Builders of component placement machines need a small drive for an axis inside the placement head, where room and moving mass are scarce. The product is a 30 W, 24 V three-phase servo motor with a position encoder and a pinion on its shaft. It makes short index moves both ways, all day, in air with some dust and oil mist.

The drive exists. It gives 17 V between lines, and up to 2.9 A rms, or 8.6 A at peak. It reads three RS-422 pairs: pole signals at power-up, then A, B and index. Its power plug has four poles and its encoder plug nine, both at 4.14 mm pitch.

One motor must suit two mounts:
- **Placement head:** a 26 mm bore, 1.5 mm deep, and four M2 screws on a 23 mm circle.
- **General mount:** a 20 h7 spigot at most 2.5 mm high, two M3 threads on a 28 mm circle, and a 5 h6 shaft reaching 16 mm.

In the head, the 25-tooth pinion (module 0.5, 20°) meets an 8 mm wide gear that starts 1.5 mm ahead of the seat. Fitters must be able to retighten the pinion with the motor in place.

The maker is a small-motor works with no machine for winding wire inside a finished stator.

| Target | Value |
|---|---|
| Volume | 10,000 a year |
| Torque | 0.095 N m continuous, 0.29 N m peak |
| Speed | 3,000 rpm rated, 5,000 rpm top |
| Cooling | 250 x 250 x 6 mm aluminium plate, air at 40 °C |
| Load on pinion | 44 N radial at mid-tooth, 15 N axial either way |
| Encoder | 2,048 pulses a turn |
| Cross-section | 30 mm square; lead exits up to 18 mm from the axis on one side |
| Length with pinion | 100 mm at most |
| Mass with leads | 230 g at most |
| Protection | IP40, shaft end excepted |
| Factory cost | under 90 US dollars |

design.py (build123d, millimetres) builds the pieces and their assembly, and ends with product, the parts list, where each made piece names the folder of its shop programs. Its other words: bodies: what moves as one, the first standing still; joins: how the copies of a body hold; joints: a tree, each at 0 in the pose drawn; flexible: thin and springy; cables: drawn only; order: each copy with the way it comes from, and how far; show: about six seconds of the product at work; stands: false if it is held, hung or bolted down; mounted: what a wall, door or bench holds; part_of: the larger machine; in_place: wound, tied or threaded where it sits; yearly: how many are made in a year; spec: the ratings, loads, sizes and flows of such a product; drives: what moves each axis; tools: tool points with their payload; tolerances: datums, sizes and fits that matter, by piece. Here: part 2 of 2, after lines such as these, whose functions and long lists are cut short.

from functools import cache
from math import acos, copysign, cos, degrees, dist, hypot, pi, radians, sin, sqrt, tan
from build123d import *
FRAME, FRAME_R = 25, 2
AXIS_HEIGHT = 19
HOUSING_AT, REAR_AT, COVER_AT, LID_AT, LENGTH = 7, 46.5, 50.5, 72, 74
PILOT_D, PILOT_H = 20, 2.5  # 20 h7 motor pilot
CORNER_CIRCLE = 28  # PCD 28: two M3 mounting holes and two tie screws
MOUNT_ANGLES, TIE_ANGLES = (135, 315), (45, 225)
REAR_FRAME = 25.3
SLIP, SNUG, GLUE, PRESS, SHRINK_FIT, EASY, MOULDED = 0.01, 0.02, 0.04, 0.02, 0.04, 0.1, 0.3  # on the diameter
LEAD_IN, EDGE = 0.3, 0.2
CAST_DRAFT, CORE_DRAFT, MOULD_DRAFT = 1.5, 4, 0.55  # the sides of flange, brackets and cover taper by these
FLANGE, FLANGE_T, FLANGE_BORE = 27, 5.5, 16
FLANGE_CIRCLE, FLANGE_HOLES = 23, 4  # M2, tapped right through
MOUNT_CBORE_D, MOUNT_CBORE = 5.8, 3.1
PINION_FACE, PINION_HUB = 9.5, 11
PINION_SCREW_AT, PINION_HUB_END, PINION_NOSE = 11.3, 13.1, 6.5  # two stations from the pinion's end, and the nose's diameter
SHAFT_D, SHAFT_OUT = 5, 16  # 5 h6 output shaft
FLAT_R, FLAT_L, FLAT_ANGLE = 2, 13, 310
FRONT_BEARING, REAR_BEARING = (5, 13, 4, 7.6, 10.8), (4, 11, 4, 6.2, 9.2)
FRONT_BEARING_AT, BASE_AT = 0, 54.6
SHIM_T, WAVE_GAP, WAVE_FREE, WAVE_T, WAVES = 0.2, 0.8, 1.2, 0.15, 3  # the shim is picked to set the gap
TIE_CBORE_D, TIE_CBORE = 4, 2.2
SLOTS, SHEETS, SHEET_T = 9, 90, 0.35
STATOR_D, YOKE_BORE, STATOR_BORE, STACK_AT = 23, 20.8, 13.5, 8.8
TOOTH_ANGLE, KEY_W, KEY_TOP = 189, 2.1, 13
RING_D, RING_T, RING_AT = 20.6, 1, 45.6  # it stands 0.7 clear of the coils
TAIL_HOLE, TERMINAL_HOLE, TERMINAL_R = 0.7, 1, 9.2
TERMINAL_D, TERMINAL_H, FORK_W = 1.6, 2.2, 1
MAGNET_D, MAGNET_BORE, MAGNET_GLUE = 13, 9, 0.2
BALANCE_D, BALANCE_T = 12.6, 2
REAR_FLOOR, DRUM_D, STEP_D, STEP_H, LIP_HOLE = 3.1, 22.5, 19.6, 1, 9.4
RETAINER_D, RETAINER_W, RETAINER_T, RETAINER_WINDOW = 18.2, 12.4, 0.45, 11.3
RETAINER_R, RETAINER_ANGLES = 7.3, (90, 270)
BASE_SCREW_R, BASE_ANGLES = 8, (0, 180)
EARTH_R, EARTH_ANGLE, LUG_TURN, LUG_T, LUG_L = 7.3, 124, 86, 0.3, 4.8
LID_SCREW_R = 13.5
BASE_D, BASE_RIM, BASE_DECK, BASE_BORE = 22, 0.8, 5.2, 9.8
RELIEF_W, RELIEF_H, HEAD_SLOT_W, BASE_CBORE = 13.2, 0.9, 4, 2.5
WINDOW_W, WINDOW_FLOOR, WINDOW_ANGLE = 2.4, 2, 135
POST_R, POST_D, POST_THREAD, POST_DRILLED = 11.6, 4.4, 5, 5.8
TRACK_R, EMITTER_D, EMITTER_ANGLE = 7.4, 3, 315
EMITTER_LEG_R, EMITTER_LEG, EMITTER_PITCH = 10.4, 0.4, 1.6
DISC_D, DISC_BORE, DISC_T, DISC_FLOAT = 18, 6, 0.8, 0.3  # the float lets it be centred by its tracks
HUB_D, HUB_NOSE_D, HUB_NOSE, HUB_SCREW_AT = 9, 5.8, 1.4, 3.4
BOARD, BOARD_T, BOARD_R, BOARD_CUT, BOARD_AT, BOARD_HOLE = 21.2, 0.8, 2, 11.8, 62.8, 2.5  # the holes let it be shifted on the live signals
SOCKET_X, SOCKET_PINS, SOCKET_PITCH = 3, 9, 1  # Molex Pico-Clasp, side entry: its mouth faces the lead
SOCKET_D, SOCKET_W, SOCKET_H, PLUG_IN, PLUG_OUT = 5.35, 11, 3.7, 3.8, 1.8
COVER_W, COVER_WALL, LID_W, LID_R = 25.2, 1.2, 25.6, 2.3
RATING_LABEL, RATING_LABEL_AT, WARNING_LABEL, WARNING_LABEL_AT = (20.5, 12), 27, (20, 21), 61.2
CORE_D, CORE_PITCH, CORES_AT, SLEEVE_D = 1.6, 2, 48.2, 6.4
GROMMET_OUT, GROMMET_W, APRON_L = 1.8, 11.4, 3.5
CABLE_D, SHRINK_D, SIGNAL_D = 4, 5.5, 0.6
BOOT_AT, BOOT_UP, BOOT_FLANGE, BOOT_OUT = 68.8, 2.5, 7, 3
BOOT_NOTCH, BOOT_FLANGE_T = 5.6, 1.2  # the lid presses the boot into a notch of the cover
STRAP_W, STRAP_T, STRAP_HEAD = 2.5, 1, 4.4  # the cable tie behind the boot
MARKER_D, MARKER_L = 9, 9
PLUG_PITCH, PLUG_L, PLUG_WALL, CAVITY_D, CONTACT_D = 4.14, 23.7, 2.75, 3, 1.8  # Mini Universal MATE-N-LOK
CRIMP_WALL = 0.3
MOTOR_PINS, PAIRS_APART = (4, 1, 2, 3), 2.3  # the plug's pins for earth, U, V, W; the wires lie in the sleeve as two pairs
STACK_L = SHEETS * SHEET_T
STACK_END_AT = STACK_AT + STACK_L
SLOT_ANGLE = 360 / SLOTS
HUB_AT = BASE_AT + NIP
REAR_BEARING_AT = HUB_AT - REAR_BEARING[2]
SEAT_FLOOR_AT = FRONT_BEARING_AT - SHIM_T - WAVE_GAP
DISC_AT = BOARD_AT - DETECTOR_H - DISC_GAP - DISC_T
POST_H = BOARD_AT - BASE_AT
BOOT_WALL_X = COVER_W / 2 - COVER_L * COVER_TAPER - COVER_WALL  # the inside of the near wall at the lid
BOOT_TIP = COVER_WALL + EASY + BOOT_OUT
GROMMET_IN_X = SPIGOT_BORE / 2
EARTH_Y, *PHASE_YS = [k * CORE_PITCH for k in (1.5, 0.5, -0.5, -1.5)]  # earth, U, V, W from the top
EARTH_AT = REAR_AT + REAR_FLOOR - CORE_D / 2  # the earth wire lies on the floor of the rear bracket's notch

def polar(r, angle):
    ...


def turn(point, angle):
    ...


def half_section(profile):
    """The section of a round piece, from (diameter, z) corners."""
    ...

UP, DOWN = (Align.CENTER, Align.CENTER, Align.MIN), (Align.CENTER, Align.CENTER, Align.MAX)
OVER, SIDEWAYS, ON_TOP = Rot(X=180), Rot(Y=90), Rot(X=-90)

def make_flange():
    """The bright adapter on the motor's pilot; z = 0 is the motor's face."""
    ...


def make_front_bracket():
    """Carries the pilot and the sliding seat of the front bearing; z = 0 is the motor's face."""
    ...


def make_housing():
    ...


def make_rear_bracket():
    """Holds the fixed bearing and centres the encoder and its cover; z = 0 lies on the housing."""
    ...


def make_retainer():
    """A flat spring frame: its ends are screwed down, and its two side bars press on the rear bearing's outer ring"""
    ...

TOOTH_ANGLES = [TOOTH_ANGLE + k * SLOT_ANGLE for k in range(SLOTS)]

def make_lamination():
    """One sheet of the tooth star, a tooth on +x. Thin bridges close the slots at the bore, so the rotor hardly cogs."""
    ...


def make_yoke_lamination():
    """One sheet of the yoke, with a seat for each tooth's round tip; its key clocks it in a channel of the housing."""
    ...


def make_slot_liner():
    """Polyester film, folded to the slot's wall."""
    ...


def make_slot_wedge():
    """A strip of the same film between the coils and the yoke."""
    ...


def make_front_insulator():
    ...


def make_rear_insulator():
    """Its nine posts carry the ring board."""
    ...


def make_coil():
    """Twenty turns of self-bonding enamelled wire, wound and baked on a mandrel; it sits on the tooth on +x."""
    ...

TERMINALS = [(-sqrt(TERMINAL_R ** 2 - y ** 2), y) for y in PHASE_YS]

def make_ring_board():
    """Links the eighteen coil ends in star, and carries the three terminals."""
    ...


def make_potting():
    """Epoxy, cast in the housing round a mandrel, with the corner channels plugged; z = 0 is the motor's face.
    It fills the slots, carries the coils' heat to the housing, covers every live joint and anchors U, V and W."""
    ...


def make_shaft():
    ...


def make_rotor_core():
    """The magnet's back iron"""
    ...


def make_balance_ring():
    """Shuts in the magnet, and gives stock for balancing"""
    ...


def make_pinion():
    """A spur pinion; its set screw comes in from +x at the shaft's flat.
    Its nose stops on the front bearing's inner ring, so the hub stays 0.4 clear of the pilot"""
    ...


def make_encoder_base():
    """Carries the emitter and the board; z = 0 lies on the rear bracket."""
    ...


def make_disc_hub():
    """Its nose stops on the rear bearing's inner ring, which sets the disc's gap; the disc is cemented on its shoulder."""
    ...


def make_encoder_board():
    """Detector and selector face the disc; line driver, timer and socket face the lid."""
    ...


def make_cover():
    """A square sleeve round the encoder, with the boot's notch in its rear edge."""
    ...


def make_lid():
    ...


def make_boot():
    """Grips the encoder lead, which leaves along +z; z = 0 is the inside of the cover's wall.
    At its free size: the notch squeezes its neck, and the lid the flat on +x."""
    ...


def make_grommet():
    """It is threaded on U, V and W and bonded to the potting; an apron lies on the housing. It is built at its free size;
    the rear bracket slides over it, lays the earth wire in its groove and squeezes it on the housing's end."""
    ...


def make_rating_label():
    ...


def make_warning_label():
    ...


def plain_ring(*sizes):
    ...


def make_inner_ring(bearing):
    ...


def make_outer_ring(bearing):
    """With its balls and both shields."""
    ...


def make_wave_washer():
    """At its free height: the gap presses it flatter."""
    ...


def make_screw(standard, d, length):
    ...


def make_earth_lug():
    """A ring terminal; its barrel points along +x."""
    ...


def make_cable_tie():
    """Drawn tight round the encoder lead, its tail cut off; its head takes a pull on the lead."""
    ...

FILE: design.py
def make_emitter():
    """A lensed infrared diode; its legs run out along +x and rise past the disc into the board."""
    height, reach = BASE_DECK - WINDOW_FLOOR - EASY, EMITTER_LEG_R - TRACK_R
    with BuildPart() as emitter:
        Cylinder(EMITTER_D / 2, height, align=UP)
        fillet(edges().sort_by(Axis.Z)[-1], 1.2)
        with Locations(*[(0, side * EMITTER_PITCH / 2, 0.5) for side in (-1, 1)]):
            Box(reach, EMITTER_LEG, EMITTER_LEG, align=(Align.MIN, Align.CENTER, Align.MIN))
            with Locations((reach, 0)):
                Box(EMITTER_LEG, EMITTER_LEG, POST_H + BOARD_T - WINDOW_FLOOR, align=UP)
    return emitter.part


def make_terminal():
    """A forked solder post; the wire lies straight in its fork, along x."""
    with BuildPart() as terminal:
        Cylinder(TERMINAL_D / 2, TERMINAL_H, align=UP)
        Cylinder((TERMINAL_HOLE - EASY) / 2, RING_T, align=DOWN)
        with Locations((0, 0, CORES_AT - RING_AT - RING_T - FORK_W / 2)):
            Box(TERMINAL_D, FORK_W, TERMINAL_H, align=UP, mode=Mode.SUBTRACT)
    return terminal.part


def make_socket():
    """Pico-Clasp, on the board; x = 0 is its mouth."""
    with BuildPart() as socket:
        Box(SOCKET_D, SOCKET_W, SOCKET_H, align=(Align.MIN, Align.CENTER, Align.MIN))
        add(make_board_plug(-PRESS), mode=Mode.SUBTRACT)
    return socket.part


def make_board_plug(over=PRESS):
    """Pico-Clasp: two ribs key it in the socket, which grips its tongue."""
    tongue = SOCKET_PINS * SOCKET_PITCH + 0.4 + over
    with BuildPart(mode=Mode.PRIVATE) as plug:
        with Locations((0, 0, SOCKET_H / 2)):
            Box(PLUG_IN, tongue, 1.8, align=(Align.MIN, Align.CENTER, Align.CENTER))
            Box(PLUG_OUT, SOCKET_W, SOCKET_H - 0.2, align=(Align.MAX, Align.CENTER, Align.CENTER))
        with Locations(*[(0, side * (tongue / 2 - 0.3), SOCKET_H / 2 - 1) for side in (-1, 1)]):
            Box(PLUG_IN, 0.6, 0.3, align=(Align.MIN, Align.CENTER, Align.CENTER))
    return plug.part


def plug_width(rows):
    return (rows - 1) * PLUG_PITCH + 2 * PLUG_WALL


def cavities(rows):
    return [((i - (rows - 1) / 2) * PLUG_PITCH, (j - (rows - 1) / 2) * PLUG_PITCH) for j in range(rows) for i in range(rows)]


def make_plug(rows):
    """A square nylon housing with a latch on one side and a key on the other; the wires enter at z = 0."""
    width = plug_width(rows)
    with BuildPart() as plug:
        with BuildSketch():
            RectangleRounded(width, width, 0.5)
        extrude(amount=PLUG_L)
        with BuildSketch(Plane.XY.offset(PLUG_L)):
            Rectangle(width - 1.6, width - 1.6)
        extrude(amount=-PLUG_L / 3, mode=Mode.SUBTRACT)
        with GridLocations(PLUG_PITCH, PLUG_PITCH, rows, rows):
            Hole(CAVITY_D / 2)
        with BuildSketch(Plane.XZ):
            Polygon(*[(width / 2 + x, z) for x, z in [(0, 10), (1.2, 10), (1.2, 5), (2, 5), (2, PLUG_L - 2), (1.2, PLUG_L), (0.5, PLUG_L - 2), (1.2, PLUG_L - 2.5), (1.2, 12), (0, 12)]], align=None)
        extrude(amount=1.8, both=True)
        with Locations((-width / 2, 0, PLUG_L)):
            Box(1, 2, PLUG_L / 2, align=(Align.MAX, Align.CENTER, Align.MAX))
    return plug.part


def make_contact(wire):
    """A crimp pin for a wire of this diameter: barrel, collar and pin."""
    barrel = wire + 2 * CRIMP_WALL
    with BuildPart() as contact:
        revolve(half_section([(0, 0), (barrel, 0), (barrel, 6), (CAVITY_D, 6), (CAVITY_D, 10), (CONTACT_D, 10), (CONTACT_D, 18), (0.8, 19), (0, 19)]), Axis.Z)
    return contact.part


# ---------------------------------------------------------------- places
MOTOR = Plane(origin=(0, 0, AXIS_HEIGHT), x_dir=(0, 1, 0), z_dir=(1, 0, 0))


def at(station, angle=0, r=0):
    """A place in the motor: along the shaft, turned about it, and out from it."""
    return MOTOR.location * Rot(Z=angle) * Pos(r, 0, station)


def point(x, y, station):
    return Vector(station, x, AXIS_HEIGHT + y)


def lying_plug(rows, x, y, heading):
    return Plane(origin=(x, y, plug_width(rows) / 2), x_dir=(*polar(1, heading + 90), 0), z_dir=(*polar(1, heading), 0)).location


MOTOR_PLUG, ENCODER_PLUG = lying_plug(2, 3.2, 17, 99), lying_plug(3, 19.5, 32, 86)
CONTACT_AT = 3
MARKER = Plane(origin=(15.4, -22, MARKER_D / 2), z_dir=(0, 1, 0)).location
BOOT = at(BOOT_AT) * Pos(-BOOT_WALL_X, BOOT_UP) * Rot(Y=-90)
LUG = at(REAR_AT + REAR_FLOOR, EARTH_ANGLE, EARTH_R) * Rot(Z=LUG_TURN) * OVER


# ---------------------------------------------------------------- leads
LOW = SLEEVE_D / 2
MOTOR_LEAD = [(68, -26, 16), (87, -44, 11), (97, -58, 8.5), (101.5, -75, 6), (100, -91, 4), (92, -106, LOW), (78, -114.5, LOW), (64, -117, LOW),
              (51, -114.5, LOW), (39, -108, LOW), (30.5, -99, LOW), (22, -84, LOW), (15, -65, LOW), (9.5, -41, LOW), (5.5, -15, LOW), (3.6, 8, LOW)]
ENCODER_LEAD = [(76, -29, 20.5), (84.5, -37.5, 19.3), (101.5, -49.5, 16.2), (114.5, -65, 14), (120, -81, 13), (113.5, -97, 11), (96.5, -108, 9.5), (80, -113, 9),
                (68.5, -111, 6.5), (58.5, -105, 3.5), (47.5, -95.5, 2.2), (39, -83, 2.2), (30, -72, 2.2), (22, -63.5, 2.5), (17.8, -53.5, 3),
                (16, -42, 3.6), (15.4, -26, 4.5), (15.4, -13, 4.4), (15.5, 0, 3.5), (16.5, 12, 3.5)]
SHRINK_FROM, SHRINK_TO = -5, -3  # between these stations of the encoder lead, a shrink sleeve runs under the marker


def stations(points):
    """Each point of a path with the way that the path runs there."""
    p = [Vector(q) for q in points]
    legs = [(b - a).normalized() for a, b in zip(p, p[1:])]
    return [(q, (a + b).normalized()) for q, a, b in zip(p, [legs[0], *legs], [*legs, legs[-1]])]


def beside(station, across, up):
    place, way = station
    side = Vector(0, 0, 1).cross(way).normalized()
    return place + side * across + way.cross(side) * up, way


def into(plug, cavity):
    """The last two stations of a wire that ends in a plug's contact."""
    way = Plane(plug).z_dir
    return [((plug * Pos(*cavity, z)).position, way) for z in (-1, CONTACT_AT)]


def cable(d, colour, path):
    return {"d": d, "finish": f"{colour} plastic", "through": [["frame", [round(v, 2) for v in place], [round(v, 3) for v in way]] for place, way in path]}


OUT, JACKET = Vector(0, -1, 0), "#222624"


def motor_wire(k, colour):
    """Earth starts at its lug, each phase in its terminal's fork; all four run through the sleeve to the plug.
    In the sleeve U and W make half a turn round each other, to meet their pins."""
    height, station, cavity = [EARTH_Y, *PHASE_YS][k], CORES_AT if k else EARTH_AT, cavities(2)[MOTOR_PINS[k] - 1]
    start = (point(*TERMINALS[k - 1], station), OUT) if k else ((LUG * Pos(LUG_L, 0, 1)).position, Plane(LUG).x_dir)
    mouth = point(-REAR_FRAME / 2 - GROMMET_OUT, height, station)
    bend = (mouth + Vector(3.6, -5.2, 0.8), Vector(*polar(1, -24), 0.22).normalized())
    twist = 180 / (len(MOTOR_LEAD) - 1) if cavity[0] < 0 else 0
    lay = [turn((0, copysign(CORE_D / 2, cavity[1])), twist * left) for left in reversed(range(len(MOTOR_LEAD)))]
    sleeved = [beside(s, copysign(PAIRS_APART / 2, cavity[0]) + across, up) for s, (across, up) in zip(stations(MOTOR_LEAD), lay)]
    return cable(CORE_D, colour, [start, (point(-GROMMET_IN_X - 0.2, height, station), OUT), (mouth, OUT), bend, *sleeved, *into(MOTOR_PLUG, cavity)])


ENCODER_RUN = [((BOOT * Pos(Z=z)).position, OUT) for z in (-BOOT_FLANGE_T - STRAP_HEAD, BOOT_TIP)] + stations(ENCODER_LEAD)


def signal_wire(k, colour):
    """One core of the encoder lead, from the board's plug to the nylon plug."""
    cavity = cavities(3)[k]
    pin = point(SOCKET_X - PLUG_OUT, (SOCKET_PINS // 2 - k) * SOCKET_PITCH, BOARD_AT + BOARD_T + SOCKET_H / 2)
    jacketed = [beside(s, *(0.2 * v for v in cavity)) for s in ENCODER_RUN]
    return cable(SIGNAL_D, colour, [(pin, OUT), *jacketed, *into(ENCODER_PLUG, cavity)])


if __name__ == "__main__":
    lamination, yoke, liner, wedge, coil = make_lamination(), make_yoke_lamination(), make_slot_liner(), make_slot_wedge(), make_coil()
    terminal, balance_ring, contact, signal_contact = make_terminal(), make_balance_ring(), make_contact(CORE_D), make_contact(SIGNAL_D)
    assembly = Compound(children=[
        at(HOUSING_AT) * make_housing(),  # Stator housing-1
        at(0) * make_front_bracket(),  # Front bracket-1
        at(REAR_AT) * make_rear_bracket(),  # Rear bracket-1
        *[at(COVER_AT - TIE_CBORE, a, CORNER_CIRCLE / 2) * make_screw("ISO4762", 2, 45) for a in TIE_ANGLES],  # Tie screw
        at(0) * make_flange(),  # Adapter flange-1
        *[at(MOUNT_CBORE - FLANGE_T, a, CORNER_CIRCLE / 2) * OVER * make_screw("ISO4762", 3, 8) for a in MOUNT_ANGLES],  # Flange screw
        *[at(STACK_AT + k * SHEET_T, TOOTH_ANGLE) * lamination for k in range(SHEETS)],  # Lamination
        *[at(STACK_AT + k * SHEET_T, TOOTH_ANGLE) * yoke for k in range(SHEETS)],  # Yoke lamination
        *[at(STACK_AT, a + SLOT_ANGLE / 2) * liner for a in TOOTH_ANGLES],  # Slot liner
        *[at(STACK_AT, a + SLOT_ANGLE / 2) * wedge for a in TOOTH_ANGLES],  # Slot wedge
        at(STACK_AT, TOOTH_ANGLE) * OVER * make_front_insulator(),  # Front insulator-1
        at(STACK_END_AT, TOOTH_ANGLE) * make_rear_insulator(),  # Rear insulator-1
        *[at(STACK_AT, a) * coil for a in TOOTH_ANGLES],  # Coil
        at(RING_AT) * make_ring_board(),  # Ring board-1
        *[at(RING_AT + RING_T) * Pos(*place) * terminal for place in TERMINALS],  # Phase terminal
        at(0) * make_potting(),  # Potting-1
        at(REAR_AT) * make_grommet(),  # Wire grommet-1
        LUG * make_earth_lug(),  # Earth lug-1
        LUG * Pos(Z=LUG_T) * make_screw("ISO7045", 1.6, 4),  # Earth screw-1
        at(0, FLAT_ANGLE) * make_shaft(),  # Shaft-1
        at(STACK_AT) * make_rotor_core(),  # Rotor core-1
        at(STACK_AT) * plain_ring(MAGNET_BORE, MAGNET_D, STACK_L, EDGE, EDGE),  # Ring magnet-1
        *[at(z) * balance_ring for z in (STACK_AT - BALANCE_T, STACK_END_AT)],  # Balance ring
        at(-SHAFT_OUT, FLAT_ANGLE) * make_pinion(),  # Pinion-1
        at(PINION_SCREW_AT - SHAFT_OUT, FLAT_ANGLE, FLAT_R + 3) * SIDEWAYS * make_screw("ISO4026", 2.5, 3),  # Pinion set screw-1
        at(FRONT_BEARING_AT) * make_inner_ring(FRONT_BEARING),  # Front bearing inner ring-1
        at(FRONT_BEARING_AT) * make_outer_ring(FRONT_BEARING),  # Front bearing outer ring-1
        at(FRONT_BEARING_AT - SHIM_T) * plain_ring(FRONT_BEARING[4] - 0.8, FRONT_BEARING[1] - EDGE, SHIM_T),  # Shim-1
        at(SEAT_FLOOR_AT + WAVE_GAP / 2) * make_wave_washer(),  # Wave washer-1
        at(REAR_BEARING_AT) * make_inner_ring(REAR_BEARING),  # Rear bearing inner ring-1
        at(REAR_BEARING_AT) * make_outer_ring(REAR_BEARING),  # Rear bearing outer ring-1
        at(BASE_AT) * make_retainer(),  # Bearing retainer-1
        *[at(BASE_AT + RETAINER_T, a, RETAINER_R) * make_screw("ISO7045", 1.6, 4) for a in RETAINER_ANGLES],  # Retainer screw
        at(BASE_AT) * make_encoder_base(),  # Encoder base-1
        *[at(BASE_AT + BASE_DECK - BASE_CBORE, a, BASE_SCREW_R) * make_screw("ISO4762", 2, 6) for a in BASE_ANGLES],  # Base screw
        at(BASE_AT + WINDOW_FLOOR, EMITTER_ANGLE, TRACK_R) * make_emitter(),  # Infrared emitter-1
        at(HUB_AT, WINDOW_ANGLE) * make_disc_hub(),  # Disc hub-1
        at(HUB_AT + HUB_SCREW_AT, WINDOW_ANGLE, (REAR_BEARING[0] - SLIP) / 2 + 2.5) * SIDEWAYS * make_screw("ISO4026", 2, 2.5),  # Hub set screw-1
        at(DISC_AT) * plain_ring(DISC_BORE, DISC_D, DISC_T),  # Code disc-1
        at(BOARD_AT) * make_encoder_board(),  # Encoder board-1
        *[at(BOARD_AT + BOARD_T, a, POST_R) * make_screw("ISO7045", 2, 4) for a in TIE_ANGLES],  # Board screw
        at(BOARD_AT + BOARD_T, 0, SOCKET_X) * make_socket(),  # Board socket-1
        at(BOARD_AT + BOARD_T, 0, SOCKET_X) * make_board_plug(),  # Board plug-1
        at(COVER_AT) * make_cover(),  # Encoder cover-1
        BOOT * make_boot(),  # Cable boot-1
        BOOT * Pos(Z=-BOOT_FLANGE_T - STRAP_HEAD / 2) * make_cable_tie(),  # Cable tie-1
        at(LID_AT) * make_lid(),  # End lid-1
        *[at(LENGTH, a, LID_SCREW_R) * make_screw("ISO10642", 2, 30) for a in MOUNT_ANGLES],  # Lid screw
        at(RATING_LABEL_AT) * Pos(Y=FRAME / 2) * ON_TOP * make_rating_label(),  # Rating label-1
        at(COVER_AT) * Pos(Y=COVER_W / 2) * Rot(X=MOULD_DRAFT) * Pos(Z=WARNING_LABEL_AT - COVER_AT) * ON_TOP * make_warning_label(),  # Warning label-1
        MOTOR_PLUG * make_plug(2),  # Motor plug-1
        ENCODER_PLUG * make_plug(3),  # Encoder plug-1
        *[MOTOR_PLUG * Pos(x, y, CONTACT_AT) * contact for x, y in cavities(2)],  # Crimp contact
        *[ENCODER_PLUG * Pos(x, y, CONTACT_AT) * signal_contact for x, y in cavities(3)],  # Signal contact
        MARKER * plain_ring(SHRINK_D, MARKER_D, MARKER_L, 0, 0.5),  # Cable marker-1
    ])


def copies(name, count):
    return [f"{name}-{k + 1}" for k in range(count)]


def put(names, way, travel):
    return {"put": names if isinstance(names, list) else [names], "from": way, "travel": travel}


def radial(angle):
    return [0, *polar(1, angle)]


FRONT, REAR, ABOVE = [-1, 0, 0], [1, 0, 0], [0, 0, 1]
LAMINATIONS, YOKES = copies("Lamination", SHEETS), copies("Yoke lamination", SHEETS)
LINERS, WEDGES, COILS = copies("Slot liner", SLOTS), copies("Slot wedge", SLOTS), copies("Coil", SLOTS)
POSTS, CONTACTS, SIGNAL_CONTACTS = copies("Phase terminal", 3), copies("Crimp contact", 4), copies("Signal contact", 9)

product = {
    "name": "Miniature AC servo motor, 30 W 24 V, with encoder and pinion",
    "yearly": 10000,
    "pieces": {
        "Stator housing": {"folder": "stator_housing", "material": "aluminium 6063-T6", "finish": "#222828 paint"},
        "Front bracket": {"folder": "front_bracket", "material": "aluminium A380", "finish": "#22282c paint"},
        "Rear bracket": {"folder": "rear_bracket", "material": "aluminium A380", "finish": "#22282c paint"},
        "Adapter flange": {"folder": "adapter_flange", "material": "aluminium A380", "finish": "aluminium"},
        "Lamination": {"folder": "lamination", "material": "electrical steel M270-35A", "finish": "steel"},
        "Yoke lamination": {"folder": "yoke_lamination", "material": "electrical steel M270-35A", "finish": "steel"},
        "Slot liner": {"folder": "slot_liner", "material": "PET", "finish": "#efe8d2 plastic"},
        "Slot wedge": {"folder": "slot_wedge", "material": "PET", "finish": "#efe8d2 plastic"},
        "Front insulator": {"folder": "front_insulator", "material": "PBT-GF30", "finish": "#e8e0c8 plastic"},
        "Rear insulator": {"folder": "rear_insulator", "material": "PBT-GF30", "finish": "#e8e0c8 plastic"},
        "Coil": {"folder": "coil", "material": "copper", "finish": "copper"},
        "Ring board": {"folder": "ring_board", "material": "FR4", "finish": "green plastic"},
        "Wire grommet": {"folder": "wire_grommet", "material": "rubber NBR", "finish": "black rubber"},
        "Shaft": {"folder": "shaft", "material": "stainless steel 420", "finish": "stainless steel"},
        "Rotor core": {"folder": "rotor_core", "material": "free-cutting steel 11SMnPb30", "finish": "steel"},
        "Balance ring": {"folder": "balance_ring", "material": "brass C360", "finish": "brass"},
        "Pinion": {"folder": "pinion", "material": "alloy steel 42CrMo4", "finish": "blackened steel"},
        "Bearing retainer": {"folder": "bearing_retainer", "material": "stainless spring steel 301", "finish": "stainless steel", "flexible": True},
        "Encoder base": {"folder": "encoder_base", "material": "aluminium A380", "finish": "aluminium"},
        "Disc hub": {"folder": "disc_hub", "material": "aluminium 6061-T6", "finish": "aluminium"},
        "Encoder board": {"folder": "encoder_board", "material": "FR4", "finish": "green plastic"},
        "Encoder cover": {"folder": "encoder_cover", "material": "PBT-GF30", "finish": "#222828 plastic"},
        "End lid": {"folder": "end_lid", "material": "PBT-GF30", "finish": "#222828 plastic"},
        "Cable boot": {"folder": "cable_boot", "material": "rubber NBR", "finish": "black rubber"},
        "Rating label": {"folder": "rating_label", "material": "PET", "finish": "white plastic"},
        "Warning label": {"folder": "warning_label", "material": "PET", "finish": "white plastic"},
        "Ring magnet": {"bought": "NdFeB N42SH ring magnet 13 x 9 x 31.5, radially oriented, unmagnetised, nickel plated", "finish": "nickel", "grams": 16.4,
                        "material": "steel"},
        "Potting": {"bought": "filled epoxy potting resin, class F, 1 W/mK", "material": "resin", "finish": "#3a2a20 plastic"},
        "Phase terminal": {"bought": "forked solder terminal 1.6 x 2.2 for 0.5 mm2, 9 A", "material": "brass C360", "finish": "tin"},
        "Front bearing inner ring": {"bought": "BEARING 695"},
        "Front bearing outer ring": {"bought": "BEARING 695"},
        "Rear bearing inner ring": {"bought": "ball bearing 694ZZ 4 x 11 x 4", "material": "steel", "finish": "steel", "grams": 0.5},
        "Rear bearing outer ring": {"bought": "ball bearing 694ZZ 4 x 11 x 4", "material": "steel", "finish": "steel", "grams": 1.2},
        "Shim": {"bought": "shim ring 10 x 12.8 x 0.2", "material": "spring steel", "finish": "steel"},
        "Wave washer": {"bought": "wave spring washer for a 13 mm bearing, 8 N at 0.8 mm", "material": "spring steel", "finish": "blackened steel", "flexible": True},
        "Infrared emitter": {"bought": "infrared LED 850 nm 50 mA with collimating lens, rated 125 C", "finish": "#8fa6c8 plastic", "grams": 0.1,
                             "material": "PC"},
        "Code disc": {"bought": "code disc 18 x 6 x 0.8, 512 lines, index and six-pole U V W tracks, chrome on glass", "material": "glass", "finish": "clear"},
        "Board socket": {"bought": "Molex Pico-Clasp 202396-0907 socket, 9 poles, 1 A, rated 105 C", "material": "PA6-GF30", "finish": "#e8e0c8 plastic"},
        "Board plug": {"bought": "Molex Pico-Clasp 501330-0900 plug with contacts, 9 poles, 1 A, rated 105 C", "material": "PBT-GF30", "finish": "white plastic"},
        "Earth lug": {"bought": "ring terminal M1.6 for 0.5 mm2", "material": "brass C260", "finish": "tin"},
        "Motor plug": {"bought": "Mini Universal MATE-N-LOK plug housing, 4 poles, 9 A", "material": "PA6", "finish": "#e6e3cf plastic"},
        "Encoder plug": {"bought": "Mini Universal MATE-N-LOK plug housing, 9 poles", "material": "PA6", "finish": "#e6e3cf plastic"},
        "Crimp contact": {"bought": "Mini Universal MATE-N-LOK crimp pin for AWG 20-16, 9 A", "material": "brass C260", "finish": "tin", "grams": 0.2},
        "Signal contact": {"bought": "Mini Universal MATE-N-LOK crimp pin for AWG 30-26", "material": "brass C260", "finish": "tin", "grams": 0.15},
        "Cable tie": {"bought": "cable tie 2.5 x 100", "material": "PA6", "finish": "white plastic"},
        "Cable marker": {"bought": "cable marker sleeve 9 x 9", "material": "PVC", "finish": "#d9cfae plastic"},
        # Every screw is set with removable thread-locking compound. The lid screws' tips lie in the housing's channels.
        "Tie screw": {"bought": "ISO4762 M2x45"},
        "Flange screw": {"bought": "ISO4762 M3x8", "finish": "zinc steel"},
        "Base screw": {"bought": "ISO4762 M2x6"},
        "Board screw": {"bought": "ISO7045 M2x4"},
        "Retainer screw": {"bought": "ISO7045 M1.6x4"},
        "Earth screw": {"bought": "ISO7045 M1.6x4"},
        "Lid screw": {"bought": "ISO10642 M2x30", "finish": "blackened steel"},
        "Pinion set screw": {"bought": "ISO4026 M2.5x3", "finish": "blackened steel"},
        "Hub set screw": {"bought": "ISO4026 M2x2.5", "finish": "blackened steel"},
    },
    "bodies": {
        "frame": ["Stator housing-1"],
        "rotor": ["Shaft-1", "Rotor core-1", "Ring magnet-1", *copies("Balance ring", 2), "Pinion-1", "Pinion set screw-1",
                  "Front bearing inner ring-1", "Rear bearing inner ring-1", "Disc hub-1", "Hub set screw-1", "Code disc-1"],
    },
    "joins": [
        *[[a, b, "glue"] for stack in (LAMINATIONS, YOKES) for a, b in zip(stack, stack[1:])],  # the strip's bonding varnish, baked under pressure
        *[[star, ring, "press"] for star, ring in zip(LAMINATIONS, YOKES)],
        *[[ring, "Stator housing-1", "press"] for ring in YOKES],  # shrunk on at 180 C; it still holds 9 N m at running heat
        # The potting bonds each film to the whole stack
        *[[liner, LAMINATIONS[SHEETS // 2], "glue"] for liner in LINERS], *[[wedge, YOKES[SHEETS // 2], "glue"] for wedge in WEDGES],
        ["Front insulator-1", LAMINATIONS[0], "glue"], ["Rear insulator-1", LAMINATIONS[-1], "glue"],
        *[[part, "Ring board-1", "solder"] for part in (*COILS, *POSTS)],
        *[["Potting-1", part, "glue"] for part in ("Stator housing-1", "Front insulator-1", "Rear insulator-1", "Ring board-1", "Wire grommet-1", *COILS)],
        ["Rotor core-1", "Shaft-1", "glue"], *[[ring, "Shaft-1", "glue"] for ring in copies("Balance ring", 2)],  # retaining compound
        # 0.1 of flexible epoxy, held even by spacer beads. It is cured at 120 C, hotter than the rotor runs, so the core never stretches the ring.
        ["Ring magnet-1", "Rotor core-1", "glue"],
        ["Front bearing inner ring-1", "Shaft-1", "press"], ["Rear bearing inner ring-1", "Shaft-1", "press"],
        ["Code disc-1", "Disc hub-1", "glue"], ["Infrared emitter-1", "Encoder base-1", "glue"],
        ["Infrared emitter-1", "Encoder board-1", "solder"], ["Board socket-1", "Encoder board-1", "solder"], ["Board plug-1", "Board socket-1", "press"],
        ["Rating label-1", "Stator housing-1", "glue"], ["Warning label-1", "Encoder cover-1", "glue"],
        # Each contact is crimped on its wire, and latches in its cavity by two lances
        *[[contact, "Motor plug-1", "press"] for contact in CONTACTS], *[[contact, "Encoder plug-1", "press"] for contact in SIGNAL_CONTACTS],
    ],
    "joints": [{"name": "shaft", "type": "hinge", "on": "frame", "moves": "rotor", "at": [0, 0, AXIS_HEIGHT], "axis": REAR}],
    # 60 turns a phase (0.51 ohm cold) give 0.036 N m per ampere when hot, the bridges' leakage taken off: 0.095 N m at 2.65 A, 0.29 at 8.1 A.
    # At 5,000 rpm and rated current it asks 14.5 V between lines, of the 17 V that the drive gives.
    # The rating holds on a 250 x 250 x 6 aluminium plate at 40 C: 14.5 W of loss then take the winding (class B, 130 C) to about 85 C,
    # and the encoder, whose parts are all rated 105 C or more, to about 80 C.
    "drives": [{"joint": "shaft", "by": [LAMINATIONS[SHEETS // 4], "Ring magnet-1"], "rated": 0.095, "peak": 0.29, "speed": 30000, "brake": False}],
    "tools": [{"on": "Pinion-1", "at": [PINION_FACE / 2 - SHAFT_OUT, 0, AXIS_HEIGHT], "payload_kg": 4.5}],
    # Power: the separate drive's 24 V DC link gives U, V, W (up to 2.9 A rms, 8.6 A peak). The motor plug's red, white and blue wires
    #   (0.5 mm2) reach the ring board's terminals and the nine coils in star; green is earth, on the lug in the rear bracket.
    #   Its pins are 1 U, 2 V, 3 W and 4 earth.
    # Signals: the drive's 5 V (130 mA) and 0 V reach the encoder board through the nine-pole plug (AWG 28 cores), and feed emitter,
    #   detector, selector, timer and line driver. Three RS-422 pairs return, and the ninth core is the shield's drain. For the first
    #   240 ms after power-up the pairs carry the pole signals U, V, W; then A, B (512 lines x 4 = 2,048 pulses) and the index.
    # There is no brake, fan, fuse or stop button here: the drive limits the current, and its stop circuit cuts U, V and W.
    "cables": [
        *[motor_wire(k, colour) for k, colour in enumerate(("#2f9e62", "#c8304a", "#e8e4dc", "#1c3a6e"))],
        cable(SLEEVE_D, JACKET, stations(MOTOR_LEAD)),
        *[signal_wire(k, colour) for k, colour in enumerate(("#c83030", "#202020", "#2850b0", "#7fa8dc", "#e0c020", "#e8e0a0", "#30904a", "#9ad0a0", "#909090"))],
        cable(CABLE_D, JACKET, ENCODER_RUN[:2]),
        cable(SHRINK_D, JACKET, ENCODER_RUN[1:3]),
        cable(CABLE_D, JACKET, ENCODER_RUN[2:SHRINK_FROM + 1]),
        cable(SHRINK_D, JACKET, ENCODER_RUN[SHRINK_FROM:SHRINK_TO + 1]),
        cable(CABLE_D, JACKET, ENCODER_RUN[SHRINK_TO:]),
    ],
    "order": [
        {"put": ["Stator housing-1"]},
        # The slots are open to the outside, so the finished coils slide on radially.
        {"group": "teeth", "steps": [
            {"put": LAMINATIONS[:1]}, *[put(sheet, REAR, 1) for sheet in LAMINATIONS[1:]],
            put(LINERS, REAR, 33), put("Front insulator-1", FRONT, 3), put("Rear insulator-1", REAR, 3),
            *[put(coil, radial(a), 5) for coil, a in zip(COILS, TOOTH_ANGLES)]]},
        {"group": "stator", "steps": [
            {"put": YOKES[:1]}, *[put(sheet, REAR, 1) for sheet in YOKES[1:]], put("@teeth", REAR, 36), put(WEDGES, FRONT, 36)]},
        put("@stator", REAR, 45),
        # The terminals are soldered and trimmed on the bare board. With the housing's rear end still open, the coil tails are soldered,
        # the grommet is set on with U, V and W through it, these are soldered in the forks, and the stator is tested and potted under vacuum.
        {"group": "ring", "steps": [{"put": ["Ring board-1"]}, put(POSTS, REAR, 3)]},
        put("@ring", REAR, 5), put("Wire grommet-1", REAR, 6), {"put": ["Potting-1"], "in_place": "poured"},
        # The cured rotor is magnetised as a whole, six straight poles, in a fixture that locates on the shaft's flat; then it is balanced.
        {"group": "rotor", "steps": [
            {"put": ["Shaft-1"]}, put("Balance ring-1", REAR, 56), put("Rotor core-1", REAR, 54), put("Ring magnet-1", REAR, 54),
            put("Balance ring-2", REAR, 22), put(["Front bearing inner ring-1", "Front bearing outer ring-1"], FRONT, 23)]},
        # The earth wire alone comes with the rear bracket, loose at its far end; it lies in the notch and enters the grommet's open groove.
        {"group": "rear end", "steps": [
            {"put": ["Rear bracket-1"]}, put(["Rear bearing inner ring-1", "Rear bearing outer ring-1"], REAR, 8), put("Bearing retainer-1", REAR, 5),
            put(copies("Retainer screw", 2), REAR, 8), put("Earth lug-1", FRONT, 8), put("Earth screw-1", FRONT, 10), put("@rotor", FRONT, 20)]},
        put("@rear end", REAR, 70),
        put("Shim-1", FRONT, 20), put("Wave washer-1", FRONT, 20), put("Front bracket-1", FRONT, 28), put(copies("Tie screw", 2), REAR, 60),
        {"group": "light source", "steps": [{"put": ["Encoder base-1"]}, put("Infrared emitter-1", REAR, 10)]},
        put("@light source", REAR, 12), put(copies("Base screw", 2), REAR, 14),
        {"group": "hub", "steps": [{"put": ["Disc hub-1"]}, put("Hub set screw-1", radial(WINDOW_ANGLE), 10)]},
        put("@hub", REAR, 12),
        # With the hub locked, the disc is turned until its U track matches the rotor held by direct current, centred to 5 microns
        # under a microscope on the motor's own bearings, and cemented by ultraviolet light.
        put("Code disc-1", REAR, 5),
        # The board is shifted on the live signals before its screws are tightened and the emitter is soldered.
        {"group": "board", "steps": [{"put": ["Encoder board-1"]}, put("Board socket-1", REAR, 5)]},
        put("@board", REAR, 8), put(copies("Board screw", 2), REAR, 10),
        {"put": ["Board plug-1"], "path": [[0, -PLUG_IN - EDGE, 0], [8, 0, 0]]},

        put("Encoder cover-1", REAR, 25), put("Cable boot-1", REAR, 10), {"put": ["Cable tie-1"], "in_place": "tied"},
        put("End lid-1", REAR, 6), put(copies("Lid screw", 2), REAR, 34),
        put("Pinion-1", FRONT, 16), put("Pinion set screw-1", radial(FLAT_ANGLE), 14),
        put("Adapter flange-1", FRONT, 20), put(copies("Flange screw", 2), FRONT, 25),
        put(["Rating label-1", "Warning label-1"], ABOVE, 5),
        # The boot is on the encoder lead beforehand, and the cover passes over it. Sleeves, marker and plugs go on the leads last.
        put("Cable marker-1", [0, -1, 0], 12),
        {"group": "motor plug", "steps": [{"put": ["Motor plug-1"]}, put(CONTACTS, list(-Plane(MOTOR_PLUG).z_dir), 24)]},
        put("@motor plug", ABOVE, 40),
        {"group": "encoder plug", "steps": [{"put": ["Encoder plug-1"]}, put(SIGNAL_CONTACTS, list(-Plane(ENCODER_PLUG).z_dir), 24)]},
        put("@encoder plug", ABOVE, 40),
    ],
    "show": [{"move": {"shaft": 90}, "seconds": 0.6}, {"move": {"shaft": 180}, "seconds": 0.6}, {"move": {"shaft": 900}, "seconds": 2.4, "steady": True},
             {"move": {"shaft": 720}, "seconds": 0.8}, {"move": {"shaft": 0}, "seconds": 1.6}],
    # The pilot is drawn in the middle of its band, 20 h7.
    "tolerances": {"Front bracket": {"features": [{"at": [(PILOT_D - SLIP) / 2, 0, -PILOT_H / 2], "size": [-SLIP, SLIP]}]}},
    "stands": False,
    "mounted": ["Adapter flange-1"],
    "part_of": "component placement head",
    "spec": {
        "grams": 208,
        "volts": 24, "watts": 30,
        "mates": [["Front bracket-1", f"PCD {CORNER_CIRCLE}"], ["Adapter flange-1", f"PCD {FLANGE_CIRCLE}"]],
        "loads": [{"on": "Pinion-1", "newtons": 44, "way": [0, 0, -1], "at": [PINION_FACE / 2 - SHAFT_OUT, 0, AXIS_HEIGHT]},
                  *[{"on": "Pinion-1", "newtons": 15, "way": way, "at": [-SHAFT_OUT, 0, AXIS_HEIGHT]} for way in (REAR, FRONT)],
                  {"joint": "shaft", "newton_metres": 0.29}],
    },
}
